We buy equipment for a group of university labs that study how a machine looks about and follows people.
They need a robotic head with camera eyes that stands on a desk and is the same in every lab.

1. Five heads a year, at no more than €20,000 each without cameras and sensors.
2. Seven driven axes: four in the neck, one tilt for both eyes, one pan for each eye.
3. Range each way: lower nod and sideways lean 40°, turn 80°, upper nod 25°, eyes 25°.
4. Speed: eye pans 400°/s, eye tilt 160°/s, turn 150°/s, other axes 90°/s.
5. It must hold any pose for an hour.
6. Eyes no more than 100 mm apart. Each gives a wide view of at least 55° and a narrow one of at most 25°.
7. It carries what our software knows: four IEEE 1394 cameras (board 64 × 51 mm, remote third-inch sensor board 21 × 15 mm on a 10 mm ribbon, M12 × 0.5 lens), an inertial sensor of 58 × 58 × 22 mm, and six 6 mm microphones.
8. At most 500 mm tall with the head upright, on a base within 300 × 300 mm without plugs and leads, and 9 kg. It stands unfixed in every pose.
9. Supply 24 V, 264 W at most. Commands come over CAN. The motor controllers sit in the base, and a technician must reach them with hand tools without unplugging anything.
10. A latching stop button within the user's reach cuts all drives. The head may then sink, at 15°/s at most.
11. After each start it finds the same zero by itself, so that camera calibration stays valid.
12. Use is indoors, dry, at 15 to 30 °C.
13. Our maker is a small machine shop. It can't pay for moulds or dies, and one fitter builds each head.

The designer's answer:

**What the neck has to hold**

I allow 1.6 kg for everything above the upper nod, with its centre 70 mm from that axis. An hour in any pose means that gravity must stay within the continuous torque of each drive. If the upper nod sits 120 mm above the lower one, the worst case at 45° is 1.6 × 9.81 × (0.120 × sin 45° + 0.070) = 2.4 N m. The parts between the two nods, about 0.25 kg at 100 mm, add 0.2 N m. The sideways lean sees the same when the face is turned to the side.

**Three axes in one point**

I can stack lower nod, lean and turn, or let them cross. A joint housing of this size is about 43 mm across. Stacking the lean over the nod would lengthen the nod's lever by that much: 1.6 × 9.81 × (0.163 × 0.707 + 0.070) = 2.9 N m, before the weight of the joint itself. So they cross, 77 mm above the base. A frame nods between two cheeks, a body leans inside the frame, and a steel column turns in the body.

A 24 V, 20 W motor gives 26 mN m. Straight onto a 100 to 1 strain wave gear, even without losses, that is 2.6 N m, and at 62 % efficiency only 1.6. It would also put an 80 mm motor in line with each joint. I lay the motor beside the joint and add a 2 to 1 toothed belt, 68 teeth to 34: 0.026 × 2 × 100 × 0.62 = 3.2 N m. At 100°/s the motor turns at 3,330 rpm.

The large pulley is a bell. Its 44.6 mm bore reaches back over the 43 mm gear housing with 0.8 mm to spare, so the belt runs round the gear instead of beyond it, and its pull falls between the input shaft's two bearings.

The upper nod needs only 1.6 × 9.81 × 0.070 = 1.1 N m. A smaller drive would do, but at five heads a year the €20,000 aim speaks for one drive used three times, with the same gear, cup, shaft, cover, pulley and motor holder. The belt is shorter.

Six M2.5 screws on a 12.5 mm circle carry the output by friction: 6 × 2,000 N × 0.15 × 6.25 mm = 11 N m, against the 8 that the drive gives untrimmed. A second bearing on the far side of each joint is shimmed to leave no play.

The turn has a 10 W motor straight under a smaller 100 to 1 gear: 0.012 × 100 × 0.7 = 0.84 N m. Its worst pose is nod and lean both at 45°, which tips the column 60°, with the head's centre up to 60 mm off the column, since it lies mostly above the upper nod and that bends only 30° forward: 1.6 × 9.81 × 0.866 × 0.060 = 0.82 N m. That is thin.

The column is 10 mm stainless steel where it shows. Its weakest section is at a 2.5 mm cross hole, which leaves a section modulus of 56.5 mm³. The full 8 N m there would give 142 MPa, below the roughly 240 MPa at which this steel yields. The hole's edge sees about twice the 142 MPa, which is over that yield point, so local yielding and fatigue under repeated stops must still be worked out.

**The eyes and the nose between them**

A third-inch sensor is 4.8 mm wide, so a 4 mm lens sees 62° and a 12 mm lens 23°. Both go into one eye, one above the other and 17 mm apart, in a shell of 47 mm.

The tilt shaft passes between the eyes and carries an arm on each side of a 10 mm spine. Its end lies 21 mm from the middle. With 0.5 mm of air and 23.5 mm of eyeball, each eye centre lands at 45 mm, so the eyes are 90 mm apart.

The pan motors could hang under the eyes. They would then reach about 85 mm below the tilt axis and swing over 40 mm forward and back. I stand them behind the eyes, 36 mm back, with one-to-one belts under the eyeballs. Tilting plate, motors and eyes come to about 0.32 kg; even with all of it 36 mm out, that is 0.11 N m, against 0.48 from a small geared servo and its 1.25 to 1 belt. Each pan has 0.095 N m; an eye of 0.06 kg, even with its centre 10 mm off the pan axis, needs 0.006 to hold.

**Stopping, and finding zero**

Holding brakes would keep the head up after a stop, but they add cost, length and weight to the moving joints. You allow it to sink, so a relay shorts each motor instead and the head settles onto rubber buffers. The button has its own housing on a lead. One contact drops the motor supply; the other takes every motor off its bridge.

Each axis looks for one edge with an optical switch, then takes the encoder index nearest to the stored count. On the upper nod one motor turn is 1.8°. At the switch's 29 mm radius that is 0.9 mm, coarse enough for the switch to pick the right index.

**Material and process**

Castings and mouldings need tooling that five sets can't repay. Cheeks, frame bars, fork and spine are milled from 6061-T6, with bearing seats bored and dowels at the joints that keep bores in line. Shafts and cups are turned from 303 stainless. Flat plates are cut by laser; the box and bands are 5052, which bends well. Eyeballs and ribbon holders are printed in PA12, because their shapes would take two or more set-ups each on a mill.

The floor of the base is 6 mm steel, 2.7 kg. With the head fully forward its centre lies about 65 mm ahead of the front feet and tips with 1.0 N m. The floor alone resists with 2.7 × 9.81 × 0.108 = 2.9 N m.

**Leads**

The leads of the two lower motors enter the neck foot through an arch in its front. Everything from the head runs in one 16 mm loom outside the neck, because the column is solid. It has 390 mm between its clips, and the farthest pose takes about 370. Ties and clips take the pull of the loom, the ribbons and the moving motors' leads before it reaches a plug.

**Building and service**

The fitter builds outward from the centre: column and turn gear into the body, the frame round it with the lean's gear and pulley, the cheeks round that, then the nod's gear and pulley, and both joints' motors and belts. The neck goes onto the box, then fork, skull, eyes, cameras and bands. Motors slide 3 mm in slots to tighten their belts. The controllers hang under a plate inside the box, and the floor carries no leads. Four screws in the side walls free it.

**Against the brief**

1. Cost: not costed. Parts and labour must be priced before release. The repeated neck drive, the laser-cut plates and the lack of moulds serve it.
2. Axes: met, seven as asked.
3. Range: met. Lower nod and lean ±45°, turn ±90°, upper nod ±30°, eyes ±30°.
4. Speed: to be tested. The drives are set for 455°/s at the pans, 189 at the tilt, 170 at the turn, 100 at lower nod and lean, and 120 at the upper nod.
5. Holding: met by calculation on both nods, the lean and the eyes. The turn has 0.84 N m for 0.82, so it needs a heat test in that pose at 30 °C.
6. Eyes: met, 90 mm apart, 62° and 23°.
7. Cameras and sensors: met, all have seats.
8. Size: met, 447 mm tall; the base is 248 mm wide over its screws and 256 deep over its sockets. Mass: 7.5 kg estimated, to be weighed. Standing: met at rest. A start at the full 8 N m could lift the feet, since the whole weight, even centred on the box, resists with only 7.5 × 9.81 × 0.108 = 7.9 N m, and a starting head also pushes sideways on the neck, 147 mm over the desk. So the peak current of both nods and the lean is trimmed to 4 N m, which makes starts gentler and still leaves 1.4 N m over the 2.6 of the worst pose. From upright the head then pushes with at most 4 / 0.190 = 21 N, and 4 + 21 × 0.147 = 7.1 N m tips against the 7.9. That is close, so before release the limit must be worked out for every pose and tried on a desk. Stops by the button are worse, since no current limit softens a shorted motor. If 2.6 N m sinks the head at 13°/s, braking from 100°/s takes up to 2.6 × 100 / 13 = 20 N m, too much for feet, gears, cup screws and column. A braking circuit that limits the current must replace the plain short, and be tried from full speed. A commanded stop at the trimmed current also brakes harder than a start, because the losses then help the motor: at least 4 / 0.62 = 6.5 N m, which tips with 6.5 + 6.5 / 0.190 × 0.147 = 11.5 N m. So the controllers must slow the head on a gentler ramp, which is still to be set and tried.
9. Supply: 10.5 A with all drives at their peak, both nods and the lean untrimmed, plus 0.3 A for logic is 259 W; met by calculation. CAN and access: met, by the four-pin socket and the floor's four screws.
10. Stop: sinking speed missed by estimate, the rest to be tested. The button latches, has its two circuits and 850 mm of lead to stand within reach, and I estimate sinking at 13°/s. Both nods can sink at once, and in proportion to its 1.1 N m the upper one adds 13 × 1.1 / 2.6 = 5.5°/s. That makes 18.5, over the 15 allowed, so the nods need motors that brake harder at low speed, or a holding brake.
11. Zero: to be tested over repeated starts.
12. Environment: dry indoor use met with shielded, greased bearings; 30 °C to be tested. They won't stand wet or dusty rooms. The heat in the closed box at 30 °C isn't shown and must be measured.
13. Maker: met, no moulds or dies.

The belts and the moving frame are open to fingers, which I don't accept, so safety for fingers is missed: before release each belt must get a cover, and the gaps round the frame a soft sleeve, since the column swings across them. Still to be worked out are covers that clear the head in every pose and let the motors slide, and a sleeve that follows nod and lean. The fit must be tried at full lean, where room is short, and the turn's heat test run with the sleeve on, since it keeps air from that motor. The column would still close on the cheeks, so a yellow label on the box top, on each side of the neck, warns of crushed hands. That hazard stays open: the pinching force must be worked out, and the gap or the torque changed if it can injure. The model doesn't yet have the belt covers or the sleeve.

Weak spots that are still open: the loom has only 20 mm to spare, so it must be tried in every extreme pose and lengthened if it pulls, and the gears of both nods and the lean are listed at 5 N m: the trimmed 4 N m of a start stays under that, but a stop by the button, or a commanded one without its gentler ramp, does not, so both need the changes above, and their supplier must confirm the peak that remains.

design.py (build123d, millimetres) builds the pieces and their assembly, and ends with product, the parts list, where each made piece names the folder of its shop programs. Its other words: bodies: what moves as one, the first standing still; joins: how the copies of a body hold; joints: a tree, each at 0 in the pose drawn; couples: gears, screws, belts and cables; cables: drawn only; order: each copy with the way it comes from, and how far; show: about six seconds of the product at work; yearly: how many are made in a year; spec: the ratings, loads, sizes and flows of such a product; drives: what moves each axis; tools: tool points with their payload. Part 1 of 5:

FILE: design.py
"""Seven-axis camera head: four neck axes, a shared eye tilt and two eye pans, on a box that holds its controllers."""

import math
from collections import defaultdict
from functools import cache
from typing import NamedTuple

from build123d import *


# ---------------------------------------------------------------- axes
BOX_TOP = 70  # over the desk
NECK_HEIGHT, NECK_Y = 77, -18  # the point where lower pitch, roll and yaw cross: over the box top, and from its middle
NECK_LENGTH = 120  # from there to the upper pitch axis
EYE_FORWARD, EYE_UP, EYE_SIDE = 100, 55, 45  # upper pitch axis to an eye centre
YAW = 7
LOWER_RANGE, YAW_RANGE, UPPER_RANGE, TILT_RANGE, PAN_RANGE = 45, 90, 30, 30, 30  # to each side

# ---------------------------------------------------------------- shop standards
PITCH = {2: 0.4, 2.5: 0.45, 3: 0.5, 4: 0.7, 5: 0.8, 12: 1}
CLEARANCE = {2: 2.4, 2.5: 2.9, 3: 3.4, 4: 4.5, 5: 5.5}
CAP_HEAD = {2: 3.8, 2.5: 4.5, 3: 5.5, 4: 7, 5: 8.5}
CAP, SUNK, BUTTON, GRUB = "ISO4762", "ISO10642", "ISO7380", "ISO4026"
SUNK_HEAD = 2.24  # diameters
BEVEL_TIP = 0.5  # a bevel runs out in a cone, whose point lies so far outside the edge
LEAD = 0.3  # lead-in chamfer of seats, spigots and shaft ends
SLIP, PRESS, TIGHT = 0.02, 0.02, 0.01  # taken off a spigot; interference of a shank or stop pin; of an outer ring or dowel (N7). Inner rings are push fits.
DOWEL_PLAY, DOWEL_SLOT, DOWEL_LOOSE = 0.03, 0.5, 0.2  # a hole that slips over a dowel is so much wider, its slot so much longer, and a hole that only clocks so much wider
SPRING_PINS = {2: (0.4, 0.45, 0.24), 2.5: (0.5, 0.5, 0.3)}  # ISO 8752: wall, taper, and slot as fitted; free, they are 0.4 thicker than their drilled holes
SHIM, END_PLAY = 0.2, 0.2  # on the axle of a neck joint's second bearing, chosen to leave no play; at a floating bearing
PLATE, BAND_T = 4, 2.5  # laser-cut plates, bent strips
TENSION = 3  # travel of a motor in its slots
BEARINGS = {  # bore, outside, width, flange diameter, flange width
    "6706": (30, 37, 4, 0, 0), "6802": (15, 24, 5, 0, 0), "6801": (12, 21, 5, 0, 0), "6701": (12, 18, 4, 0, 0),
    "6800": (10, 19, 5, 0, 0), "683": (3, 7, 3, 0, 0), "MF105": (5, 10, 4, 11.6, 0.8), "F695": (5, 13, 4, 15, 1)}
SHOULDERS = {"6706": 35, "6802": 21, "6800": 16}  # bore of the shoulder that an outer ring stands on
KNOCK_OUT = (2.5, 8)  # holes for a drift behind an outer ring: diameter and radius
INNER_RING, RING_GAP = 0.32, 0.25  # share of a bearing's section, and the gap at its shield

# ---------------------------------------------------------------- base
BOX, BOX_T, BOX_BEND = 245, 2, 2  # width and depth, sheet, inside radius
BOX_RIM, BOX_SEAM, BOX_RELIEF = 9, 0.2, 1  # lower edge over the desk, corner gap, corner relief
RUBBER_D, RUBBER_H, RUBBER_SEAT, RUBBER_PITCH = 20, 12, 3.4, 216  # feet
FLOOR_W, FLOOR_L, FLOOR_T, FLOOR_SCREW_Y = 240.9, 240, 6, 80  # steel floor, lid and counterweight; the side walls spring to its width
EARTH_AT, LUG, LUG_BARREL = (-98, 88), (18, 8, 1.6), (4.2, 2.6, 7)  # ring terminal M4 of the earth wire
LABEL, LABEL_AT = (25, 0.2), (60, -95)  # warning triangles on the box top: side and thickness, and their place to each side of the neck
DOUBLER_W, DOUBLER_L, DOUBLER_T = 226, 234, 6  # it stiffens the top, and all boards hang under it
PANEL_Z, PANEL_PLAY = 42, 0.2  # sockets in the rear wall
PANEL = {"Stop socket": (-95, 16, 5), "Supply socket": (-55, 20, 5), "CAN socket": (85, 16, 4)}  # x, GX size, pins
LOOM_X, LOOM_Y, GROMMET_HOLE = -8, 96, 25  # where the loom enters the box
HAT_W, HAT_T, HAT_SPAN, HAT_H, HAT_FOOT = 22, 3, 66, 32, 13  # loom bracket
GX = {16: dict(flange=19, front=11.5, back=7.5, cup=4.5, pins=7.6, nut=18), 20: dict(flange=24, front=13, back=8.5, cup=5, pins=11, nut=23)}  # GX panel sockets, by their thread
GX_PLUG, GX_RING, GX_ENGAGED, STOP_LEAD = (17, 39), (19, 11), 5.5, 6  # the stop button's GX16 plug, and its lead
STATION, STATION_LID, GLAND, GLAND_Z = (68, 68, 53), 20, (19, 18), 16  # the stop button's own housing, which stands where the user sits
BUTTON_COLLAR, BUTTON_STEM, BUTTON_HEAD, BUTTON_RISE, BUTTON_TRAVEL = (29.5, 11), 22, (40, 19), 39, 5
SUB_FLANGE, SUB_CUT, SUB_POSTS, SUB_NOSE, SUB_REAR, SUB_LOCK = (53, 12.5, 1), (42, 11.5), 47, (38.4, 8), 6, 3.2  # D-sub shell size B, and the holes of its board locks
HOOD, HOOD_EAR, HOOD_EXIT, THUMB_HEAD, LOOM_D = (40, 19, 36), 4, 26, (6, 8), 16
LOOM_CLIP = dict(bore=LOOM_D, t=2, wide=9, reach=15.5, tab=1.6, screw=4)  # rubber-lined P-clip, DIN 3016, at each end of the loom
LEAD_CLIP = dict(bore=5, t=1.2, wide=9.5, reach=9.5, tab=2.4, screw=3)  # nylon P-clip, tight on the three leads of the yaw or of a pan
HEAD_CLIP_Z, LOOM_DROOP = 3, 22  # the screw of the clip on the head, and the slope that the loom leaves it at
LOOM_CLIP_X, LEAD_CLIP_AT, CLIP_POST = 52, (-38, -6.5), dict(length=50, thread=4, af=7, stud=8, deep=9)  # where they stand on the box
BOOT_X, BOOT_Z, BOOT_D, BOOT_H, BUS_D = -13, 15, 12, 12, 8  # the sleeve of both camera bus leads leaves the hood low and to the rear, under the head's sweep; its bend relief
PCB_L, PCB_W, PCB_T, PCB_HOLE, PCB_MARGIN = 90, 80, 1.6, 2.7, 4  # controllers and power board
CONTROLLER_AT, POWER_AT = [(-67, -50), (67, 37), (67, -50)], (-67, 37)
CHANNEL_X, MOTOR_PLUG, ENCODER_PLUG, SWITCH_PLUG = (-24, 0, 24), (0, 35), (-5, -35), (6.5, -35)  # a controller's three channels, and the sockets of each
FEED_PLUG, FEED_PITCH, BUS_PLUGS = (-40, 0), 3.96, [(40, 2), (40, -10)]  # its supply socket, JST VH, and its CAN sockets, JST XH
INLET_PLUG, INLET_POLES, STOP_PLUG, OUTLET_X, OUTLET_Y = (-12, 34), 5, (24, 34), (26, 0, -26), -34  # sockets of the power board
SPACER_THREAD, SPACER_AF, SPACER_DEEP, LOW_SPACER, HIGH_SPACER = 2.5, 5, 5, 6, 10  # hexagon standoffs
STUDS = {LOW_SPACER: 4, HIGH_SPACER: 6}

# ---------------------------------------------------------------- belt and gear drive of lower pitch, roll and upper pitch
# Heights count outward along the axis, from the face of the driven link.
GEAR_RATIO = 100
BIG_GEAR = dict(od=40, width=5, pcd=35, hole=2.9, pd=27.94, boss=17.5, bore=7, boss_pcd=12.5, boss_hole=2.9, cup=17.2, hub=12.5, proud=3.6, shaft=5)  # strain wave set 11
SMALL_GEAR = dict(od=30, width=4, pcd=25.5, hole=2.2, pd=20.32, boss=12.5, bore=5, boss_pcd=9, boss_hole=2.2, cup=15, hub=8.3, proud=3.1, shaft=3)  # strain wave set 8
GEARS = {11: BIG_GEAR, 8: SMALL_GEAR}
CUP_WALL = 0.012  # of the pitch diameter; a flexspline's boss is seven times as thick
CUP_FLOOR, CUP_D, CUP_BORE, CUP_SHOULDER, CUP_CORNER = 1.5, 32, 28.4, 4.5, 2  # output cup; the column passes its corner at full roll
CHEEK_GAP, CHEEK_T = 4, 9
BOSS_D, BOSS_STEP, THROAT_D, SPLINE_PILOT = 43.4, 0.2, 29.5, 2  # gear housing
SPLINE_SEAT = CUP_FLOOR + BIG_GEAR["cup"]
SPLINE_TOP = SPLINE_SEAT + BIG_GEAR["width"]
RING_SEAT = CUP_FLOOR + 7 * CUP_WALL * BIG_GEAR["pd"]
RING_T, RING_SPIGOT, RING_BORE = 4.3, 2, 5  # clamp ring
RING_TOP = RING_SEAT + RING_T
COVER_T, COVER_SKIRT, COVER_GRIP = 4, 2.5, 1.5
COVER_TOP = SPLINE_TOP + COVER_T
COLLAR_D, COLLAR_T, NECK_D = 6.5, 0.5, 4.2  # shoulders for the inner rings of 5 and 3 mm bearings
CAM_TOP = SPLINE_TOP - COLLAR_T
CAM_FOOT = CAM_TOP - BIG_GEAR["width"] - BIG_GEAR["proud"]
CLIP_GROOVE, CLIP_WIDTH, CLIP_T = 4.8, 0.7, 0.6  # DIN 471 for 5 mm
NECK_PITCH, NECK_BELT_W, BELT_MID, NECK_FACE = 2.5, 10, 19, 11  # T2.5 belts
BELL_TEETH, MOTOR_TEETH, LONG_BELT, SHORT_BELT = 68, 34, 106, 92
BELL_BORE, BELL_BACK_D, BELL_TOP, HUB_D, HUB_TOP = 44.6, 49, 30.3, 19, 34.5
BELL_SHIM, END_WASHER = (5, 7, 0.5), (3.2, 7, 0.5)  # the end screw clamps bell, shim and inner ring against the input shaft's collar
BELL_WEB = SPLINE_TOP + BEARINGS["MF105"][2] + BELL_SHIM[2]
TOOTH = dict(land=0.104, back=0.14, high=0.28, root=0.58, tip=0.38, deep=0.4, mouth=0.66, floor=0.37)
MOTOR_D, MOTOR_L, ENCODER_L, MOTOR_FACE = 24, 57, 23, 9
MOTOR_BOSS, MOTOR_PCD, MOTOR_SHAFT, MOTOR_SHAFT_L, MOTOR_PILOT, MOTOR_JOURNAL, MOTOR_THREAD = 10, 17, 4, 25, 1.5, 12, 4
HOLDER_W, HOLDER_FLAT, HOLDER_L, HOLDER_END, HOLDER_BORE = 29, 15, 34, 3, 24.4
HOLDER_ROW, HOLDER_COLUMNS = 11, (-10, -19)  # its screws
PULLEY_HUB, PULLEY_HUB_L = 10, 4
KNOB_D, KNOB_NECK, KNOB_L, KNOB_HEAD, KNOB_FROM = 12, 9, 12.5, 7.5, 20.5
DISC_D, DISC_T, DISC_PCD = 56, 1.5, 14  # side disc
MOTOR_LEAD, ENCODER_LEAD, THIN_LEAD, FINE_WIRE, WIRE, FEED = 2.2, 3, 1.4, 0.8, 2, 2.4  # diameters; the last two are single wires of 0.75 and 1 mm2
TIE_AT, TIE_W, TIE_T, TIE_BITE, BUNDLE = -39, 2.5, 1, 0.1, 6.4  # cable tie on a neck motor, and the leads that it holds
OUTLET, OUTLET_END, OUTLET_TIE = (3.6, 6.2, 5), 6, 10  # yaw and pan motors: the outlet that lays their leads along them; its mouth and the tie, from the motor's end
ON_MOTOR = {"switch": (THIN_LEAD, -28), "encoder": (ENCODER_LEAD, -8), "motor": (MOTOR_LEAD, 9)}  # the leads under that tie, in degrees from the outlet
PITCH_TIE, ROLL_TIE, UPPER_TIE, YAW_TIE = 215, 270, 5, 60  # the side that they lie on, in degrees

# ---------------------------------------------------------------- lower neck, from the crossing of its axes
DRIVEN_X, DRIVEN_Y = 35, 22  # faces of the driven links of the pitch and roll drives
CHEEK_X = DRIVEN_X + CHEEK_GAP
PITCH_DROP = 26  # the pitch motor lies this many degrees below its axis
FOOT_W, FOOT_FRONT, FOOT_BACK, FOOT_H, ARCH_D, ARCH_Y, BUSH_BORE = 40, -47, 13, 18, 14, -36, 12.5
FOOT_TOP = FOOT_H - NECK_HEIGHT
YOKE_Y, YOKE_W, YOKE_T, YOKE_SCREW, YOKE_DOWEL = -25, 30, 8, 4.5, 11
YOKE_WAIST, YOKE_END, YOKE_ROW = (17, -18), 27, -27  # its rear edge is cut back for the yaw motor's leads
CHEEK_BOTTOM = FOOT_TOP - 2
PITCH_PLATE_TOP, PITCH_PLATE_BOTTOM, PITCH_PLATE_END = 2, -47, -5
IDLE_R, IDLE_TOP, IDLE_BROW, IDLE_BACK, CHEEK_BEVEL = 15, 9, -32, (12, -27), 2.5  # both cheeks keep clear of the column at full roll
BUFFER_PIN, BUFFER_D, BUFFER_L, STOP_SLOT, STOP_POCKET = 6, 12, 8, 12.4, 7.5  # the pitch stops: a hardened pin in a rubber sleeve that runs in a blind pocket
BUFFER_END = CHEEK_X + STOP_POCKET - 0.5
STOP_R, STOP_ANGLE, LUG_R = 24, 225, 36  # the lower one, on a lug of the gimbal frame
FRAME_X, FRAME_IN, FRAME_H, FRONT_T, FRAME_SCREW, FRAME_DOWEL = 38, 31, 22, 8, 3.5, 8.5
FRAME_Y = DRIVEN_Y + CHEEK_GAP
TRUNNION_COLLAR, TRUNNION_SINK, TRUNNION_END, TRUNNION_TANG, TRUNNION_PCD = 18, 1.5, 80, 14.8, 10
TRUNNION_X, TRUNNION_WAY = FRAME_X - TRUNNION_SINK, 17  # its foot, and its way through the cheek
SHELF_FROM, SHELF_TO, SHELF_FRONT, SHELF_BACK = 49, 83, -8, 27
STUB_SHANK, STUB_DEEP, STUB_COLLAR, STUB_GAP = 8, 6.5, 12.5, 4.5  # stub axle
BODY_X, BODY_BOTTOM, BODY_TOP, BODY_SPIGOT, YAW_THROAT, YAW_SEAT = 24, -9, 10, 1.5, 21.5, 4  # roll body
YAW_CUP, YAW_FLOOR, YAW_KEY_HOLE = 4, 2.5, 2.2  # yaw motor flange
YAW_MOTOR_D, YAW_MOTOR_L, YAW_ENCODER_L, YAW_BOSS, YAW_PCD = 20, 30, 6, 7, 13.5
YAW_WASHER_D, YAW_WASHER_T = 14, 1.5
FLANGE_D, FLANGE_TOP, FLANGE_FRONT, FLANGE_BACK, FLANGE_SCREW = 54, 15, -25, 21.5, (20, 7)
HOUSING_FOOT, HOUSING_D, HOUSING_WAIST, HOUSING_TOP_D, HOUSING_TOP, HOUSING_BORE = 30, 26, 32, 22, 54.5, 16.5
HOUSING_KNEE = (11.3, 38)  # radius and height where it passes the gear cheek at full roll
COLUMN_FOOT = YAW_SEAT + SMALL_GEAR["cup"]
LOW_BEARING, TOP_BEARING, COLUMN_FLANGE, COLUMN_RELIEF = 26, 50.5, 14, 10.4
COLUMN_D, COLUMN_TOP, COLUMN_STEP, NUT_TOP, NUT_NOSE, NUT_PCD = 10, 104, 61, 60.7, 13.8, 17
HOMING_D, HOMING_T, HOMING_Z, NOTCH_W, NOTCH_L = 58, 1, 66, 10, 12
STOP_PIN, STOP_SLEEVE, SLEEVE_L, YAW_STOP_Y, COLLAR_EAR = 4, 6, 6, 14.5, (16.5, -4, (15, -8))  # the yaw stop: the collar's ears meet a sleeved pin at 94 degrees
POST_W, POST_FRONT, POST_HEAD, POST_CHIN, POST_TOP = 16, 15.3, (11.4, 24), 44, 59.5  # the post that carries this pin and the yaw switch
LEAD_HOLE, LEAD_BORE, LEAD_AT = 4, 2.5, (13, 16)  # the lined way of that switch's lead through housing and roll body
SWITCH, SWITCH_TIP, SWITCH_EYE, SWITCH_PEG = (6, 11, 3.2), 8, 6, 3.6  # home switch: size, and from its screw to its tip, its window and its locating peg
PEG_D, PEG_L, BLOCK_H = 2, 2, 6  # that peg, and the block under each switch of the eyes
PAD, TILT_PAD_Y = (4, 10, 1), 40  # rubber stop
ROLL_PAD, ROLL_SEAT = (4, 14, 3), 3  # rubber of 90 Shore A on a bevel, square to the column at full roll

# ---------------------------------------------------------------- head, from the upper pitch axis
FORK_W, FORK_BASE, FORK_FLOOR, FORK_TOP, BLOCK_BOTTOM, BLOCK_X, GUSSET_X, SLIT = 22, -22, -16, 11, -40, 10, 23, 2
FORK_END = CHEEK_X + 0.5 - STUB_GAP
FORK_IN, FORK_HEEL, FORK_PIN_Z, UPPER_STOP_R, SLIT_TOP = 22, -25, -19, 19, -24
FLAG_T, FLAG_R, FLAG_SECTOR, FLAG_HUB, GUARD_R = 1, 32, 30, 9.5, 26  # homing flag of the upper pitch, and its half disc over the stop's pocket
FLAG_EYE, FLAG_HOME, REBATE_Y, REBATE = 29, 10, 23.5, 1.2  # radius and angle of that switch's windows, where one encoder index is 0.9 of the flag's travel; its rebate in the cheek
UPPER_PLATE_W, UPPER_PLATE_L, UPPER_SEAT = 35, 30, 39  # upper motor plate, and its seat on the cheek
UPPER_RISE, UPPER_LEAN = 1, 45  # degrees: the upper motor over its axis, and the slope of its plate
DECK, DECK_FRONT, DECK_BACK, TAIL_W, TAIL_END = 22, -36, 60, 24, 76  # head plate
DECK_TOP = DECK + PLATE
DECK_X = CHEEK_X + CHEEK_T
HEAD_CHEEK_BACK, HEAD_IDLE_R, HEAD_SUB_Y, HEAD_SUB_CUT, WINDOW, WINDOW_Y = 30, 28.5, 43, (56, 15), (40, 34), 10
HEAD_PCB, HEAD_PCB_Y, HEAD_PCB_HOLES = (58, 68), 24, (50, 61)  # head board, which every lead of the head but those of cameras and inertial sensor plugs into
HEAD_AXES, HEAD_MOTOR_X, HEAD_SENSOR_X = ("tilt", "upper", "left", "right"), (-15, -5, 5, 15), (-21, -7, 7, 21)  # its sockets
HEAD_MOTOR_Y, HEAD_ENCODER_Y, HEAD_SWITCH_Y, AUDIO_Y, MIC_PLUG_Y, MIC_PLUG_PITCH = 29.5, 7.5, 1, -6, -30, 7.2
SPINE_T, NOSE_R, SPINE_BACK = 10, 8.5, -14
FINGER, FINGER_FACE, OVERRUN = (-5.5, 4), (-29, -36), 2  # stop under the nose: its sides, its face, and degrees past the range
SERVO_PLATE, SERVO_EARS = (22, 37, 2), 14.5
SERVO_D, SERVO_L, SERVO_BOSS, SERVO_PCD, SERVO_SHAFT_L = 20, 58, 8, 15, 17
CLAMP_HUB, CLAMP_HUB_L, CLAMP_SLIT = 14, 6, 0.8  # of the servo's pulley
TILT_PITCH, TILT_TEETH, SERVO_TEETH, TILT_BELT, TILT_BELT_W, TILT_BELT_X = 3, 20, 16, 64, 6, 11.25  # GT3 belt
TILT_DRUM, SHAFT_FLAT = 14, 0.4
TILT_SHIM = (5, 7, 0.5)  # chosen 0.05 over the gap, so that the pulley's spring pin clamps both inner rings and their spacer against the drum
CARRIER_X, CARRIER_T, CARRIER_TOP, CARRIER_W, CARRIER_RIM = 31, 5, 129.5, 54, 8
PAN_CLIP_Z = 98  # the clip of a pan's leads, on the front edge of each board carrier
CAMERA, CAMERA_Y, CAMERA_Z, CAMERA_HOLES = (51, 64, 1.6), 10, 100, (44, 54)  # camera boards
CAMERA_PARTS = [(0, 0, 6, 14, 3), (0, -19, 14, 14, 1.4), (15, -16, 8, 8, 1.4), (-14, -16, 7, 7, 3.5), (-14, 16, 6, 6, 4)]  # ribbon socket and chips: x, y, sizes
SOCKET, TONGUE, PLUG, PLUG_GRIP, LINK_D = (13, 14, 7), (11, 8, 5.4), (14, 23, 8), 13, 4  # IEEE 1394, six poles
REPEATER, REPEATER_HOLES, REPEATER_Y, REPEATER_EDGE, PORT_X = (50, 40, 1.6), (44, 18), 4, 27, (-15.5, 0, 15.5)  # a hub for each camera bus; from the middle of its holes to the edge with the ports
USB_SHELL, USB_GRIP, USB_D, AUDIO_D = (12, 12, 4.5), (16, 28, 8), 3, 5  # USB A plug, and the screened leads of inertial sensor and microphones
IMU, IMU_BODY, IMU_FLANGE, IMU_SCREW, IMU_SEAM = (58, 58, 22), 44, 4, (25.5, 20), (2, 0.3)  # the seam lies between its case and its base plate
BAND_W, BAND_FRONT, BAND_FROM, NAPE_BACK, LAP_END, LAP_L = 20, -114, 24, 82, -2, 20
CHIN = [4, (26, -48)]  # lengths, and bends as inside radius and angle
FACE = [48, (38, -12), 49, (63, -78)]
LOW_MIC, HIGH_MIC, BROW_ROWS, BROW_PAIR, BROW = 8, 15, (28.5, 44), 4.25, (26, 25)  # along the band's straights
NAPE_R, NAPE_FOOT, NAPE_MICS = 78.5, 18, (12, 50)
EAR_X, EAR_Y, EAR_W, EAR_T, EAR_FROM, EAR_MIC = 87, -26.5, 18, 3, 26, 40
MIC_HOLE, MIC_RING, MIC_LIP, MIC_D, MIC_H = 10, 14, 1.5, 6, 5

# ---------------------------------------------------------------- eyes, from the tilt axis
EYE_D, EYE_WALL, EYE_FLAT, EYE_BACK, EYE_MOUTH, EYE_SLOT = 47, 1.8, -16.7, 11, 39, 13.2
NARROW_GLASS, WIDE_GLASS, LENS_SUNK, LOCK_RING, INSERT_L = 7, 9, 0.5, 2, 3
LENS_Z, LENS_HOLE, LENS_D, LENS_HEAD, LENS_L, LENS_THREAD, LENS_PITCH = 8.5, 14.5, 14, 4.5, 15, 12, 0.5  # S-mount, M12 x 0.5
MOUNT_FRONT, MOUNT_BACK, MOUNT_FOOT, EYE_SCREW_X = -9, 4, -22.7, 15  # camera carrier
SENSOR, SENSOR_SCREW = (21, 15, 1.2), 8.3  # sensor board
ARM_X, ARM_T, ARM_R = 15.5, 5, 6.5
TRAY_TOP, TRAY_T, TRAY_FRONT, TRAY_BACK = -30, 5, 16, 30  # tilt plate, and its bar between the eyes
PAN_PITCH, PAN_TEETH, PAN_BELT, PAN_BELT_W = 2, 18, 54, 4  # T2 belts
PAN_MOTOR_D, PAN_MOTOR_L, PAN_GEAR_L, PAN_BOSS, PAN_PCD = 16, 50, 25, 6, 11
BRIDGE, BRIDGE_GAP, BRIDGE_DECK = (28, 16, 12.5), 16, 2.5
PAN_STOP_Y, PIN_DEEP, PAN_MOTOR_SHAFT, TRAY_BOSS_D, TRAY_BOSS = 10.2, 5, 3, 17, 4
RIBBON_W, RIBBON_CORES, RIBBON_SOCKET = 10, 4, 2.5
RIBBON_T = RIBBON_W / RIBBON_CORES
SADDLE_W, SADDLE_T, SADDLE_NOSE, SADDLE_LIP, RIBBON_TIE_Y = 6, 4, 5.5, 1, 11  # behind each eye, a tie draws both ribbons onto the nose of a saddle
BAR_W, BAR_BOSS, BAR_FOOT, BAR_RIB, BAR_SQUEEZE = 5, 6.5, 3, 6, 0.2  # a bar on each camera board's front screws presses the ribbon onto the board

UP, DOWN, LEFT, RIGHT, FRONT, BACK = (Vector(v) for v in ((0, 0, 1), (0, 0, -1), (-1, 0, 0), (1, 0, 0), (0, -1, 0), (0, 1, 0)))
BELOW, ABOVE = (Align.CENTER, Align.CENTER, Align.MAX), (Align.CENTER, Align.CENTER, Align.MIN)


# ================================================================ geometry helpers
def polar(r, degrees):
    return r * math.cos(math.radians(degrees)), r * math.sin(math.radians(degrees))


def ring(pcd, count, z=0, start=0):
    return [(*polar(pcd / 2, start + 360 * k / count), z) for k in range(count)]


def tangent(point, r, side):
    """Where a line from the point touches a circle about the origin."""
    return polar(r, math.degrees(math.atan2(point[1], point[0]) + side * math.acos(r / math.hypot(*point))))


def facing(origin, way, across=None):
    return Plane(origin=origin, z_dir=way, x_dir=across).location


def carry(frame, point):
    return (frame * Pos(Vector(point))).position


def swing(frame, way):
    return carry(frame, way) - frame.position


def chamfered(corners):
    """Corners (r, z) of a half section; a third number chamfers that corner."""
    out = []
    for before, corner, after in zip(corners[-1:] + corners, corners, corners[1:] + corners[:1]):
        here = Vector(corner[:2])
        out += [here + (Vector(p[:2]) - here).normalized() * corner[2] for p in (before, after)] if len(corner) > 2 else [here]
    return [(p.X, p.Y) for p in out]


def half_section(*corners):
    return Plane.XZ * Face(Wire.make_polygon(chamfered(list(corners))))


def contour(*corners):
    """A polygon in the sketch; a third number rounds that corner."""
    face = Face(Wire.make_polygon([c[:2] for c in corners]))
    for corner in (c for c in corners if len(c) > 2):
        face = face.fillet_2d(corner[2], [face.vertices().sort_by_distance(corner[:2])[0]])
    add(face if face.normal_at().Z > 0 else -face)


def walk(start, heading, legs, t):
    """The middle line of a bent strip: place and heading at the start of each leg and at the end."""
    stations = [(Vector(start), heading)]
    for leg in legs:
        here, heading = stations[-1]
        if isinstance(leg, tuple):
            r = math.copysign(leg[0] + t / 2, leg[1])
            stations.append((here + Vector(polar(r, heading + 90)) - Vector(polar(r, heading + leg[1] + 90)), heading + leg[1]))
        else:
            stations.append((here + Vector(polar(leg, heading)), heading))
    return stations


class Strip(NamedTuple):
    plane: Plane  # of its section, in the middle of its width
    start: tuple
    heading: float
    legs: list
    t: float
    width: float

    def section(self):
        stations, sides = walk(self.start, self.heading, self.legs, self.t), []
        for off in (self.t / 2, -self.t / 2):
            side = lambda here, heading: here + Vector(polar(off, heading + 90))
            sides.append([Edge.make_tangent_arc(side(*a), polar(1, a[1]), side(*b)) if isinstance(leg, tuple) else Edge.make_line(side(*a), side(*b))
                          for leg, a, b in zip(self.legs, stations, stations[1:])])
        ends = [Edge.make_line(sides[0][k] @ u, sides[1][k] @ u) for k, u in ((0, 0), (-1, 1))]
        return self.plane * Face(Wire(sides[0] + sides[1] + ends))

    def outside(self, leg, along=0):
        """A place on the left face of a straight leg: z points out of it, y along it."""
        here, heading = walk(self.start, self.heading, self.legs, self.t)[leg]
        out, on = (swing(self.plane.location, polar(1, heading + a)) for a in (90, 0))
        return facing(self.plane.from_local_coords(here) + on * along + out * self.t / 2, out, on.cross(out))


# ================================================================ holes and fasteners
class Screws(NamedTuple):
    points: list  # on the joint face
    way: Vector  # toward the heads
    d: float
    length: float
    grip: float  # joint face to the seat of the heads
    kind: str = CAP

    def on(self, frame):
        return self._replace(points=[carry(frame, p) for p in self.points], way=swing(frame, self.way))

    def at(self, height):
        return [Vector(p) + self.way * height for p in self.points]


def holes(points, way, d, depth, kind="drill", through=False, core=0, thread=0, pitch=0, sink=0):
    """Round holes that enter at the points and run against way. A drill leaves its point; a tap and a reamer leave their core hole below them."""
    r, full = d / 2, thread or depth
    mouth = sink / 2 - r if sink else LEAD if kind == "seat" else 0
    wall = [(r + mouth, 0), (r, -mouth)] if mouth else [(r, 0)]
    if through or kind in ("seat", "recess"):
        floor = [(r, -depth), (0, -depth)]
    else:
        floor = ([(r, -full)] if core else []) + [((core or d) / 2, -z) for z in ((full, depth) if core else (depth,))] + [(0, -depth - 0.3 * (core or d))]
    tool = Solid.revolve(Plane.XZ * Face(Wire.make_polygon([(0, 0), *wall, *floor])), 360, Axis.Z)
    with Locations(*[facing(p, way) for p in points]):
        add(tool, mode=Mode.SUBTRACT)


def threaded(points, way, d, depth, through=False, pitch=0):
    pitch = pitch or PITCH[d]
    holes(points, way, d, depth if through else depth + 2 * pitch, "tap", through, d - pitch, depth, pitch)


def tapped(screws, wall=0):
    """The threads of a screwed joint: blind, or through a wall."""
    threaded(screws.points, screws.way, screws.d, wall or round(screws.length - screws.grip + 2 * PITCH[screws.d], 1), bool(wall))


def passed(screws, wall=0, under=0):
    """The clearance holes of a screwed joint, in the piece that reaches from under to wall; heads that sit lower are counterbored."""
    wall = wall or screws.grip
    holes(screws.at(wall), screws.way, CLEARANCE[screws.d], wall - under, through=True, sink=SUNK_HEAD * screws.d * (screws.kind == SUNK))
    if wall > screws.grip:
        holes(screws.at(wall), screws.way, CAP_HEAD[screws.d] + 0.5, wall - screws.grip, "recess")


def reamed(points, way, d, depth, through=False, sink=0):
    holes(points, way, d, depth if through else depth + 0.6, "ream", through, round(d - 0.2, 1), depth, sink=sink)


def slotted(point, way, d, depth, along):
    """A short slot right through, with a lead-in at the point."""
    mouth = Plane(point, along, way)
    for width, deep, taper in ((d, depth, 0), (d + 2 * LEAD, LEAD, 45)):
        with BuildSketch(mouth) as slot:
            SlotCenterToCenter(DOWEL_SLOT, width)
        extrude(slot.sketch, amount=-deep, taper=taper, mode=Mode.SUBTRACT)


def doweled(dowels, wall=0):
    """The holes that dowels are pressed into: blind, or through a wall."""
    reamed(dowels.points, dowels.way, dowels.d - TIGHT, wall or dowels.length - dowels.grip, bool(wall), dowels.d + 2 * LEAD)


def located(dowels, wall):
    """In the piece that slips over dowels. The first one places it; the second stands in a slot that points at the first, so their spacing needn't agree."""
    (first, *others), d = map(Vector, dowels.points), dowels.d + DOWEL_PLAY
    reamed([first], -dowels.way, d, wall, True, d + 2 * LEAD)
    for other in others:
        slotted(other, -dowels.way, d, wall, (first - other).normalized())


def clocked(dowels, wall):
    """In a piece that dowels only set at its angle, while a spigot or its screws place it."""
    holes(dowels.points, -dowels.way, dowels.d + DOWEL_LOOSE, wall, through=True, sink=dowels.d + DOWEL_LOOSE + 2 * LEAD)


def bevel(path, way, size):
    """A 45 degree bevel on part of an edge. The path lies in the face that looks along way, just outside that edge."""
    deep = size + BEVEL_TIP
    groove = Plane(origin=path @ 0, x_dir=way, z_dir=path % 0) * Face(Wire.make_polygon([(-deep, 0), (0, -deep), (0, deep)]))
    sweep(groove, path, mode=Mode.SUBTRACT)
    with Locations(*[facing(path @ end, -way, path % end) for end in (0, 1)]):
        Cone(deep, 0, deep, align=ABOVE, mode=Mode.SUBTRACT)


def bearing_seat(at, way, kind, shim=SHIM):
    """A bored seat half a millimetre deeper than the bearing and the shim on its axle; its shoulder carries the outer ring only."""
    deep = BEARINGS[kind][2] + shim + 0.5
    holes([at], way, BEARINGS[kind][1] - TIGHT, deep, "seat")
    holes([Vector(at) - way * deep], way, SHOULDERS[kind], 0.5, "recess")


def motor_slots(motor, screws, plane):
    """Slots in a sketch, along which a motor slides to tighten its belt."""
    along = plane.to_local_coords(plane.origin + swing(motor, RIGHT))
    with Locations(*[tuple(plane.to_local_coords(p))[:2] for p in screws.on(motor).points]):
        SlotCenterToCenter(TENSION, CLEARANCE[screws.d], rotation=math.degrees(math.atan2(along.Y, along.X)), mode=Mode.SUBTRACT)


# ================================================================ belts
def pitch_r(teeth, pitch):
    return teeth * pitch / (2 * math.pi)


def centres(pitch, belt, big, small):
    """The distance between two pulleys that a belt of so many teeth gives."""
    r1, r2, c = pitch_r(big, pitch), pitch_r(small, pitch), belt * pitch / 2
    for _ in range(20):
        a = math.asin((r1 - r2) / c)
        c = (belt * pitch - r1 * (math.pi + 2 * a) - r2 * (math.pi - 2 * a)) / (2 * math.cos(a))
    return c


def grooves(teeth, pitch):
    """The grooves of a pulley, one of them on +x."""
    r = pitch_r(teeth, pitch) - TOOTH["land"] * pitch
    root, flare = r - TOOTH["deep"] * pitch, (TOOTH["mouth"] - TOOTH["floor"]) * pitch / 2
    half = [(root, TOOTH["floor"] * pitch / 2), (r + 0.2 * (r - root), TOOTH["mouth"] * pitch / 2 + 0.2 * flare)]
    groove = Face(Wire.make_polygon([(x, -y) for x, y in half] + half[::-1]))
    return Sketch([Rot(0, 0, 360 * k / teeth) * groove for k in range(teeth)])


LONG_C = centres(NECK_PITCH, LONG_BELT, BELL_TEETH, MOTOR_TEETH)
SHORT_C = centres(NECK_PITCH, SHORT_BELT, BELL_TEETH, MOTOR_TEETH)
TILT_C = centres(TILT_PITCH, TILT_BELT, TILT_TEETH, SERVO_TEETH)
PAN_C = centres(PAN_PITCH, PAN_BELT, PAN_TEETH, PAN_TEETH)


# ================================================================ places
class Drive(NamedTuple):
    axis: Location  # on the driven face, z outward and y up
    bearing: float  # the way to the motor, degrees from x
    c: float
    flat: float  # turn of the motor holder
    belt: str

    @property
    def motor(self):
        return self.axis * Pos(*polar(self.c, self.bearing), MOTOR_FACE) * Rot(0, 0, self.flat)


NECK = Pos(0, NECK_Y, BOX_TOP + NECK_HEIGHT)
ARCH = NECK * Pos(0, ARCH_Y, -NECK_HEIGHT)
COLUMN = NECK * Rot(0, 0, YAW)
HEAD = COLUMN * Pos(0, 0, NECK_LENGTH)
EYES = HEAD * Pos(0, -EYE_FORWARD, EYE_UP)
PITCH_DRIVE = Drive(facing((-DRIVEN_X, 0, 0), LEFT, FRONT), -PITCH_DROP, LONG_C, 90, "Neck belt")
ROLL_DRIVE = Drive(facing((0, DRIVEN_Y, 0), BACK, LEFT), 180 + math.degrees(math.asin((HOLDER_FLAT + PLATE) / LONG_C)), LONG_C, 0, "Neck belt")
UPPER_DRIVE = Drive(PITCH_DRIVE.axis, UPPER_RISE, SHORT_C, UPPER_LEAN, "Upper pitch belt")
PITCH_PLATE_Y = PITCH_DRIVE.motor.position.Y + HOLDER_FLAT + PLATE
UPPER_PLATE = Plane(UPPER_DRIVE.motor * facing((0, HOLDER_FLAT, 0), BACK, RIGHT))  # x up the slope, y inward
SERVO_Y = TILT_C - EYE_FORWARD
SERVO = facing((SPINE_T / 2, SERVO_Y, EYE_UP), RIGHT, BACK)
NOSE_Y = BAND_FRONT + BAND_T + PAD[2]
LOOKING_UP = Pos(0, -EYE_FORWARD, EYE_UP) * Rot(-TILT_RANGE - OVERRUN, 0, 0)  # the tilt frame at its stop
SPINE_PADS = [Pos(0, TILT_PAD_Y - EYE_FORWARD, EYE_UP - NOSE_R) * Rot(180, 0, 90), LOOKING_UP * facing((0, TRAY_FRONT - PAD[2], TRAY_TOP - TRAY_T / 2), BACK, UP),
              facing((0, NOSE_Y, EYE_UP), FRONT, UP)]  # the two tilt stops, and the rest of the face band
YAW_MOTOR_Z = YAW_SEAT - SMALL_GEAR["width"] - YAW_CUP - YAW_FLOOR
TRUNNION = facing((TRUNNION_X, 0, 0), RIGHT, BACK)
BOX_IN = BOX / 2 - BOX_T
DOUBLER_TOP = BOX_TOP - BOX_T
CEILING = DOUBLER_TOP - DOUBLER_T
BASE_SUB = Pos(LOOM_X, LOOM_Y, BOX_TOP + HAT_H)
HEAD_SUB = Pos(0, HEAD_SUB_Y, DECK_TOP + LOW_SPACER - SUB_REAR) * Rot(180, 0, 0)
HEAD_BOARD = Pos(0, HEAD_PCB_Y, DECK_TOP + LOW_SPACER)
HOOD_AT = Pos(0, 0, SUB_FLANGE[2] + LOW_SPACER)  # on a D-sub socket's jack posts
LOOM_CLIP_R = LOOM_CLIP["bore"] / 2 + LOOM_CLIP["t"]
HEAD_CLIP = facing((CHEEK_X + CHEEK_T / 2, HEAD_SUB_Y - LOOM_CLIP_R, HEAD_CLIP_Z), BACK, DOWN) * Rot(0, 0, LOOM_DROOP)
BASE_CLIP = facing((LOOM_CLIP_X, LOOM_Y + LOOM_CLIP["reach"], BOX_TOP + CLIP_POST["length"]), UP, FRONT)
NECK_CLIP = Pos(*LEAD_CLIP_AT, BOX_TOP) * Rot(0, 0, -90)
PAN_CLIPS = [facing((side * (CARRIER_X + CARRIER_T / 2), CAMERA_Y - CARRIER_W / 2, PAN_CLIP_Z), FRONT, (-side, 0, 0)) for side in (-1, 1)]
BOOT = facing((BOOT_X, HOOD[1] / 2, BOOT_Z), BACK)
PAN_FACE = TRAY_TOP + BRIDGE[2]
PAN_BELT_Z = (TRAY_TOP + BEARINGS["F695"][4] + MOUNT_FOOT) / 2
YAW_TIE_AT = Pos(0, 0, YAW_MOTOR_Z - YAW_MOTOR_L - YAW_ENCODER_L + OUTLET_TIE) * Rot(0, 0, YAW_TIE)  # x toward the outlet
PAN_TIES = {side: facing((side * EYE_SIDE, PAN_C, PAN_FACE + PAN_MOTOR_L - OUTLET_TIE), UP * side, (-side, 0, 0)) for side in (-1, 1)}
SPACERS = {name: wall - 2 * (BEARINGS["F695"][2] - BEARINGS["F695"][4]) for name, wall in (("Tilt spacer", SPINE_T), ("Pan spacer", TRAY_T + TRAY_BOSS))}  # between two inner rings, lapped to give them a light preload
PIN_SEAT = TRAY_TOP - TRAY_T - TRAY_BOSS - BEARINGS["F695"][4]
TILT_STACK = SPINE_T / 2 + BEARINGS["F695"][4]  # the outer face of a tilt bearing
CARRIERS = [Pos(side * (CARRIER_X + CARRIER_T / 2), CAMERA_Y, 0) for side in (-1, 1)]
SHELF_TOP = CARRIER_TOP + PLATE
REPEATERS = [(Pos(0, REPEATER_Y, CARRIER_TOP - down) * Rot(0, 180, 0), spacer) for down, spacer in ((LOW_SPACER, LOW_SPACER), (LOW_SPACER + REPEATER[2] + HIGH_SPACER, HIGH_SPACER))]
PORTS = [Pos(x, REPEATER_EDGE + 2, REPEATER[2] + SOCKET[2] / 2) for x in PORT_X]
TILT_AXIS = facing((0, 0, 0), RIGHT, BACK)
*CONTROLLERS, POWER_BOARD = (facing((x, y, CEILING - LOW_SPACER), DOWN, (x, 0, 0)) for x, y in (*CONTROLLER_AT, POWER_AT))  # their parts face the floor
PANEL_AT = {piece: facing((x, BOX_IN, PANEL_Z), BACK, RIGHT) for piece, (x, *_) in PANEL.items()}
STOP_STATION = Pos(20, 200, 0)
CAMERAS = [(facing((way.X * (CARRIER_X + CARRIER_T + out), CAMERA_Y, CAMERA_Z), way, (0, way.X * upright, 0)), spacer)  # the inner board's socket is up, the outer one's down
           for way in (LEFT, RIGHT) for out, spacer, upright in ((LOW_SPACER, LOW_SPACER, 1), (LOW_SPACER + CAMERA[2] + HIGH_SPACER, HIGH_SPACER, -1))]
BUS_SOCKET = Pos(0, CAMERA[1] / 2 + 2, CAMERA[2] + SOCKET[2] / 2)
RIBBON_BARS = [facing(carry(at, UP * CAMERA[2]) + FRONT * CAMERA_HOLES[0] / 2, swing(at, UP), BACK) for at, _ in CAMERAS]
LOOSE_PLUG, USB_PLUG = facing((112, 240, HOOD[1] / 2), LEFT, FRONT), Pos(64, 255, USB_GRIP[2] / 2) * Rot(0, 0, 180)  # the leads to the computer end here, on the desk
HOST_PLUGS = [Pos(x, 300, PLUG[2] / 2) * Rot(0, 0, 180) for x in (-122, -106)]
LUG_AT = facing((*EARTH_AT, CEILING), DOWN, RIGHT)

HAT_RISE = HAT_H - 4 * HAT_T
HAT = Strip(Plane.XZ, (-HAT_SPAN / 2 - HAT_T - HAT_FOOT, HAT_T / 2), 0,
            [HAT_FOOT, (HAT_T, 90), HAT_RISE, (HAT_T, -90), HAT_SPAN - 4 * HAT_T, (HAT_T, -90), HAT_RISE, (HAT_T, 90), HAT_FOOT], HAT_T, HAT_W)
BAND_ROOT = (BAND_FRONT + BAND_T / 2, BAND_FROM)
CHIN_TIP, CHIN_WAY = walk(BAND_ROOT, 270, [(CHIN[1][0], -CHIN[1][1]), CHIN[0]], BAND_T)[-1]
CROWN = walk(BAND_ROOT, 90, FACE, BAND_T)[-1][0]
FACE_BAND = Strip(Plane.YZ, CHIN_TIP, CHIN_WAY - 180, [*CHIN, *FACE, LAP_END - CROWN.X], BAND_T, BAND_W)
NAPE_BAND = Strip(Plane.YZ, (LAP_END - LAP_L, CROWN.Y - BAND_T), 0,
                  [NAPE_BACK - BAND_T - NAPE_R - LAP_END + LAP_L, (NAPE_R, -90), CROWN.Y - NAPE_R - DECK_TOP - 3.5 * BAND_T, (BAND_T, -90), NAPE_FOOT], BAND_T, BAND_W)
EAR = Strip(Plane.XZ, (EAR_FROM, DECK_TOP + EAR_T / 2), 0, [EAR_X - EAR_FROM - 2 * EAR_T, (EAR_T, 90), EAR_MIC + EAR_W / 2 - DECK_TOP - 2 * EAR_T], EAR_T, EAR_W)
EARS = [Pos(0, EAR_Y, 0) * Rot(0, 0, turn) for turn in (180, 0)]
BROW_FACE = FACE_BAND.outside(4, sum(BROW_ROWS) / 2) * Pos(0, 0, -BAND_T)
FACE_MICS = [FACE_BAND.outside(2, LOW_MIC), FACE_BAND.outside(4, HIGH_MIC)]
REAR_MICS = [NAPE_BAND.outside(2, along) for along in NAPE_MICS]
EAR_MIC_AT = facing((EAR_X, 0, EAR_MIC), RIGHT, BACK)
SWITCHES = {  # the foot of each home switch: z out of the face, y toward its tip
    "pitch": Rot(STOP_ANGLE + 5, 0, 0) * facing((CHEEK_X, LUG_R + 1.5 + SWITCH_TIP, 0), LEFT, DOWN),  # looks out of its tip at the lug, and sees it from 22 degrees back to fully forward
    "roll": facing((17, -DRIVEN_Y - SWITCH_TIP - 1.5, -FRAME_H / 2), DOWN, LEFT),  # looks out of its tip at the roll body's lower edge
    "yaw": facing((0, POST_HEAD[1], POST_TOP + 2 - SWITCH_TIP), BACK, LEFT),  # looks out of its tip at the homing disc, and sees the notch from 79 degrees to the stop
    "upper": Rot(FLAG_HOME, 0, 0) * facing((CHEEK_X + REBATE, FLAG_EYE, SWITCH_EYE), LEFT, BACK),  # both windows lie along the flag's radial edge, 1 from it; it sees the flag from 10 degrees back to the stop
    "tilt": facing((-SPINE_T / 2, 18 - EYE_FORWARD, EYE_UP), LEFT, DOWN),  # the left arm
    "left": Pos(13 - EYE_SIDE, 15.3, TRAY_TOP) * Rot(0, 0, 180), "right": Pos(EYE_SIDE - 13, 15.3, TRAY_TOP) * Rot(0, 0, 180)}  # the rim of the eyeball
ON_BLOCKS, FROM_TIP = ("tilt", "left", "right"), ("pitch", "roll", "yaw")
ROLL_PADS = [facing((side * (FRAME_IN + ROLL_SEAT / 2), 0, (FRAME_H - ROLL_SEAT) / 2), (-side, 0, 1), (side, 0, 1)) for side in (-1, 1)]

# ================================================================ screwed and doweled joints
# Cap screws are class 12.9. Set screws, and all screws above the box, go in with medium thread locker, which is no join here
RUBBER_SCREWS = Screws(ring(RUBBER_PITCH * math.sqrt(2), 4, RUBBER_H, 45), DOWN, 4, 8, RUBBER_SEAT)
WALL_SCREWS = [Screws([(way.X * BOX_IN, y, RUBBER_H + FLOOR_T / 2) for y in (-FLOOR_SCREW_Y, FLOOR_SCREW_Y)], way, 3, 8, BOX_T, BUTTON) for way in (LEFT, RIGHT)]
PCB_CORNERS = [(i * (PCB_L / 2 - PCB_MARGIN), j * (PCB_W / 2 - PCB_MARGIN)) for i in (-1, 1) for j in (-1, 1)]
PCB_SPACERS = Screws([carry(at, (u, v, -LOW_SPACER)) for at in (*CONTROLLERS, POWER_BOARD) for u, v in PCB_CORNERS], DOWN, SPACER_THREAD, STUDS[LOW_SPACER], 0)
EARTH_SCREW = Screws([LUG_AT.position], DOWN, 4, 6, LUG[2])
PCB_SCREWS = Screws([(u, v, 0) for u, v in PCB_CORNERS], UP, 2.5, 5, PCB_T)
HEAD_PCB_CORNERS = [(i * HEAD_PCB_HOLES[0] / 2, j * HEAD_PCB_HOLES[1] / 2) for i in (-1, 1) for j in (-1, 1)]
HEAD_PCB_SCREWS = PCB_SCREWS._replace(points=[(u, v, 0) for u, v in HEAD_PCB_CORNERS])
LOOM_CLIP_SCREW = Screws([(0, 0, 0)], UP, LOOM_CLIP["screw"], 8, LOOM_CLIP["tab"])
POST_STUD = Screws([carry(BASE_CLIP, DOWN * (CLIP_POST["length"] + BOX_T))], UP, CLIP_POST["thread"], CLIP_POST["stud"], BOX_T)
LEAD_CLIP_SCREW = Screws([(0, 0, -BOX_T)], UP, LEAD_CLIP["screw"], 10, BOX_T + LEAD_CLIP["tab"]).on(NECK_CLIP)
PAN_CLIP_SCREW = Screws([(0, 0, 0)], UP, LEAD_CLIP["screw"], 8, LEAD_CLIP["tab"])
HAT_SCREWS = Screws([(side * (HAT_SPAN / 2 + HAT_T + HAT_FOOT - 5), 0, -BOX_T) for side in (-1, 1)], UP, 3, 10, BOX_T + HAT_T)
HAT_AT = Pos(LOOM_X, LOOM_Y, BOX_TOP)
SUB_SCREWS = Screws([(side * SUB_POSTS / 2, 0, 0) for side in (-1, 1)], UP, SPACER_THREAD, STUDS[LOW_SPACER], SUB_FLANGE[2])
HOOD_SCREWS = SUB_SCREWS._replace(length=8, grip=HOOD_EAR)
FOOT_SCREWS = Screws([(x, y, -NECK_HEIGHT) for x in (-13, 13) for y in (FOOT_FRONT + 7, FOOT_BACK - 7)], DOWN, 5, 20, BOX_T + DOUBLER_T)
FOOT_DOWELS = Screws([(x, -16, -NECK_HEIGHT) for x in (-13, 13)], DOWN, 4, 16, BOX_T + DOUBLER_T)
YOKE_SCREWS = Screws([(x, YOKE_ROW, FOOT_TOP) for x in (-14, 14)], UP, 4, 10, YOKE_T - 4.2)
YOKE_DOWELS = Screws([(x, YOKE_ROW, FOOT_TOP) for x in (-7.5, 7.5)], UP, 3, 10, 5)
CHEEK_SCREWS = [Screws([(way.X * CHEEK_X, YOKE_Y + y, FOOT_TOP + YOKE_T / 2) for y in (-YOKE_SCREW, YOKE_SCREW)], way, 4, 12, CHEEK_T - 4.2) for way in (LEFT, RIGHT)]
CHEEK_DOWELS = [Screws([(way.X * CHEEK_X, YOKE_Y + y, FOOT_TOP + YOKE_T / 2) for y in (-YOKE_DOWEL, YOKE_DOWEL)], way, 3, 10, 5) for way in (LEFT, RIGHT)]
PITCH_PLATE_SCREWS = Screws([(-CHEEK_X - CHEEK_T / 2, PITCH_PLATE_Y, z) for z in (-8, -35)], FRONT, 3, 10, PLATE, SUNK)
CUP_SCREWS = Screws(ring(BIG_GEAR["boss_pcd"], 6), UP, 2.5, 12, RING_TOP)  # at 2 kN each and a friction of 0.15 they hold 11 N m; untrimmed, the drive gives 8

CUP_DOWEL = Screws(ring(BIG_GEAR["boss_pcd"], 1, 0, 30), UP, 2, 6, 3)  # it clocks cup and flexspline; the clamp ring's spigot alone centres them
SPLINE_SCREWS = Screws(ring(BIG_GEAR["pcd"], 6, SPLINE_SEAT, 30), UP, 2.5, 12, BIG_GEAR["width"] + COVER_GRIP)
MOTOR_SCREWS = Screws(ring(MOTOR_PCD, 3, 0, 90), UP, 2.5, 6, HOLDER_END, SUNK)
HOLDER_SCREWS = Screws([(x, HOLDER_FLAT, z) for x in (-HOLDER_ROW, HOLDER_ROW) for z in HOLDER_COLUMNS], BACK, 2.5, 8, PLATE)
DISC_SCREWS = Screws(ring(DISC_PCD, 4, HUB_TOP, 45), UP, 2, 5, DISC_T, SUNK)
DISC_CENTRE = Screws([(0, 0, HUB_TOP)], UP, 3, 5, DISC_T, BUTTON)
FRAME_BARS = (-FRAME_Y - FRONT_T / 2, FRAME_Y + CHEEK_T / 2)
FRAME_SCREWS = [[Screws([(way.X * FRAME_IN, y, z) for z in (-FRAME_SCREW, FRAME_SCREW)], way, 3, 8, FRAME_X - FRAME_IN - 3.2) for y in FRAME_BARS] for way in (LEFT, RIGHT)]
FRAME_DOWELS = [[Screws([(way.X * FRAME_IN, y, z) for z in (-FRAME_DOWEL, FRAME_DOWEL)], way, 2, 8, 4) for y in FRAME_BARS] for way in (LEFT, RIGHT)]
TRUNNION_SCREWS = Screws(ring(TRUNNION_PCD, 3, 0, 90), DOWN, 2.5, 10, TRUNNION_X - FRAME_IN, SUNK)
SHELF_SCREWS = Screws([(0, 0, x - TRUNNION_X) for x in (55, 65, 75)], FRONT, 3, 10, PLATE, SUNK)
LOWER_STOP = Screws([(FRAME_X, *polar(STOP_R, STOP_ANGLE))], RIGHT, BUFFER_PIN, 14, BUFFER_END - FRAME_X)
FLANGE_SCREWS = Screws([(i * FLANGE_SCREW[0], j * FLANGE_SCREW[1], BODY_TOP) for i in (-1, 1) for j in (-1, 1)], UP, 3, 10, FLANGE_TOP - BODY_TOP)
YAW_SPLINE_TURN = YAW_TIE - 30  # the motor's outlet lies between two of these screws, so that a straight driver reaches them
YAW_SPLINE_SCREWS = Screws(ring(SMALL_GEAR["pcd"], 6, YAW_SEAT, YAW_SPLINE_TURN), DOWN, 2, 16, YAW_SEAT - YAW_MOTOR_Z)
YAW_MOTOR_SCREWS = Screws(ring(YAW_PCD, 3, YAW_MOTOR_Z, 90), UP, 2, 5, YAW_FLOOR, SUNK)
YAW_BOSS_T = 7 * CUP_WALL * SMALL_GEAR["pd"]
YAW_CUP_SCREWS = Screws(ring(SMALL_GEAR["boss_pcd"], 6, COLUMN_FOOT), DOWN, 2, 6, YAW_BOSS_T + YAW_WASHER_T)
HOMING_SCREWS = Screws(ring(NUT_PCD, 4, HOMING_Z, 45), UP, 2, 5, HOMING_T)
COLLAR_PIN = Screws([(0, -HOUSING_TOP_D / 2, (COLUMN_STEP + HOMING_Z) / 2)], FRONT, 2.5, 20, -1)
POST_SCREWS = Screws([(x, 18, FLANGE_TOP) for x in (-5, 5)], DOWN, 2.5, 10, FLANGE_TOP - BODY_TOP, SUNK)
YAW_STOP = Screws([(0, YAW_STOP_Y, POST_TOP)], UP, STOP_PIN, 16, SLEEVE_L)
CLAMP_SCREWS = Screws([(SLIT / 2, y, BLOCK_BOTTOM + z) for y in (-7.8, 7.8) for z in (4, 12)], LEFT, 2.5, 16, BLOCK_X + SLIT / 2)
COLUMN_PIN = Screws([(0, -FORK_W / 2, FORK_PIN_Z)], FRONT, 2.5, 20, -1)
UPPER_STOP = Screws([(FORK_END, 0, -UPPER_STOP_R)], RIGHT, BUFFER_PIN, 24, BUFFER_END - FORK_END)
FLAG_SCREWS = Screws([(FORK_END, y, -9) for y in (-7.5, 7.5)], RIGHT, 2, 5, FLAG_T)
UPPER_PLATE_SCREWS = Screws([(x, DRIVEN_X + MOTOR_FACE - CHEEK_X - CHEEK_T / 2, PLATE) for x in (-10, -2)], DOWN, 2.5, 8, PLATE, SUNK)
DECK_SCREWS = [Screws([(side * (CHEEK_X + CHEEK_T / 2), y, DECK) for y in (-14.5, 16)], UP, 3, 8, PLATE) for side in (-1, 1)]
DECK_DOWELS = [Screws([(side * (CHEEK_X + CHEEK_T / 2), y, DECK) for y in (front, 24)], UP, 2.5, 8, PLATE) for side, front in ((-1, -20), (1, -8))]
SPINE_SCREWS = Screws([(0, y, DECK_TOP) for y in (DECK_FRONT + 5, SPINE_BACK - 5)], DOWN, 3, 10, PLATE)
SPINE_DOWEL = Screws([(0, (DECK_FRONT + SPINE_BACK) / 2, DECK_TOP)], DOWN, 2.5, 8, PLATE)
CARRIER_FEET = Screws([(0, y, DECK_TOP) for y in (-16, 16)], DOWN, 2.5, 8, PLATE)
CARRIER_HEADS = Screws([(0, y, CARRIER_TOP) for y in (-12, 12)], UP, 2.5, 8, PLATE)
CAMERA_CORNERS = [(i * CAMERA_HOLES[0] / 2, j * CAMERA_HOLES[1] / 2) for i in (-1, 1) for j in (-1, 1)]
IMU_SCREWS = Screws([(i * IMU_SCREW[0], CAMERA_Y + j * IMU_SCREW[1], SHELF_TOP) for i in (-1, 1) for j in (-1, 1)], UP, 2.5, 8, IMU_FLANGE)
REPEATER_SCREWS = Screws([(i * REPEATER_HOLES[0] / 2, j * REPEATER_HOLES[1] / 2, 0) for i in (-1, 1) for j in (-1, 1)], UP, SPACER_THREAD, 5, REPEATER[2])
EAR_SCREWS = Screws([(EAR_FROM + x, 0, DECK_TOP) for x in (5, 16)], UP, 2.5, 6, EAR_T)
NAPE_SCREWS = Screws([(0, TAIL_END - y, DECK_TOP) for y in (5, 12.5)], UP, 2.5, 6, BAND_T)
LAP_SCREWS = Screws([(0, LAP_END - y, CROWN.Y - BAND_T / 2) for y in (5, LAP_L - 5)], UP, 2.5, 5, BAND_T, SUNK)
BROW_SCREWS = Screws([(0, y, -PLATE) for y in (-3.5, 3.5)], UP, 2.5, 8, PLATE, SUNK).on(BROW_FACE)
BAND_SCREWS = Screws([(x, y - sum(BROW_ROWS) / 2, 0) for x in (-BROW_PAIR, BROW_PAIR) for y in BROW_ROWS], UP, 2.5, 6, BAND_T).on(BROW_FACE)
SERVO_SCREWS = Screws(ring(SERVO_PCD, 2, 0, 90), UP, 2, 5, SERVO_PLATE[2], SUNK)
SERVO_PLATE_SCREWS = Screws(ring(2 * SERVO_EARS, 2, 0, 90), UP, 2.5, 6, SERVO_PLATE[2])
ARM_SCREWS = Screws([(0, y, TRAY_TOP) for y in (TRAY_FRONT + 4, TRAY_BACK - 4)], DOWN, 2.5, 10, TRAY_T)
BRIDGE_SCREWS = Screws([(side * (BRIDGE[0] + BRIDGE_GAP) / 4, 0, -BRIDGE[2]) for side in (-1, 1)], DOWN, 2.5, 10, TRAY_T)
PAN_MOTOR_SCREWS = Screws(ring(PAN_PCD, 2), DOWN, 2, 5, BRIDGE_DECK)
PAN_STOPS = Screws([(side * EYE_SIDE, PAN_STOP_Y, TRAY_TOP) for side in (-1, 1)], UP, 2.5, 16, 11)
SENSOR_SCREWS = Screws([(x, MOUNT_BACK, z) for x in (-SENSOR_SCREW, SENSOR_SCREW) for z in (-LENS_Z, LENS_Z)], BACK, 2, 5, SENSOR[2])
EYE_SCREWS = Screws([(x, MOUNT_FRONT, 0) for x in (-EYE_SCREW_X, EYE_SCREW_X)], BACK, 2, 20, MOUNT_BACK + SADDLE_T - MOUNT_FRONT)
SWITCH_SCREW = Screws([(0, 0, 0)], UP, 2.5, 6, SWITCH[2], SUNK)
BLOCK_SCREW = SWITCH_SCREW._replace(length=12, grip=BLOCK_H + SWITCH[2])
BLOCK_DOWEL = Screws([(0, SWITCH_PEG, 0)], UP, PEG_D, 6, 3)  # the switch's peg stands in the other end of its hole
ARM_PIN = Screws([(0, 0, ARM_R)], UP, 2, 12, -0.5)  # like all cross pins, a spring pin in drilled holes, which takes up their offset
PULLEY_PIN = Screws([(0, 0, 0)], RIGHT, 2, 14, 7)
HUB_SCREW = Screws([(4.2, -CLAMP_SLIT / 2, 7.6)], BACK, 2.5, 8, 3.2)  # draws the clamp hub shut
CAMERA_SCREWS = Screws([(x, y, 0) for x, y in CAMERA_CORNERS], UP, SPACER_THREAD, 5, CAMERA[2])
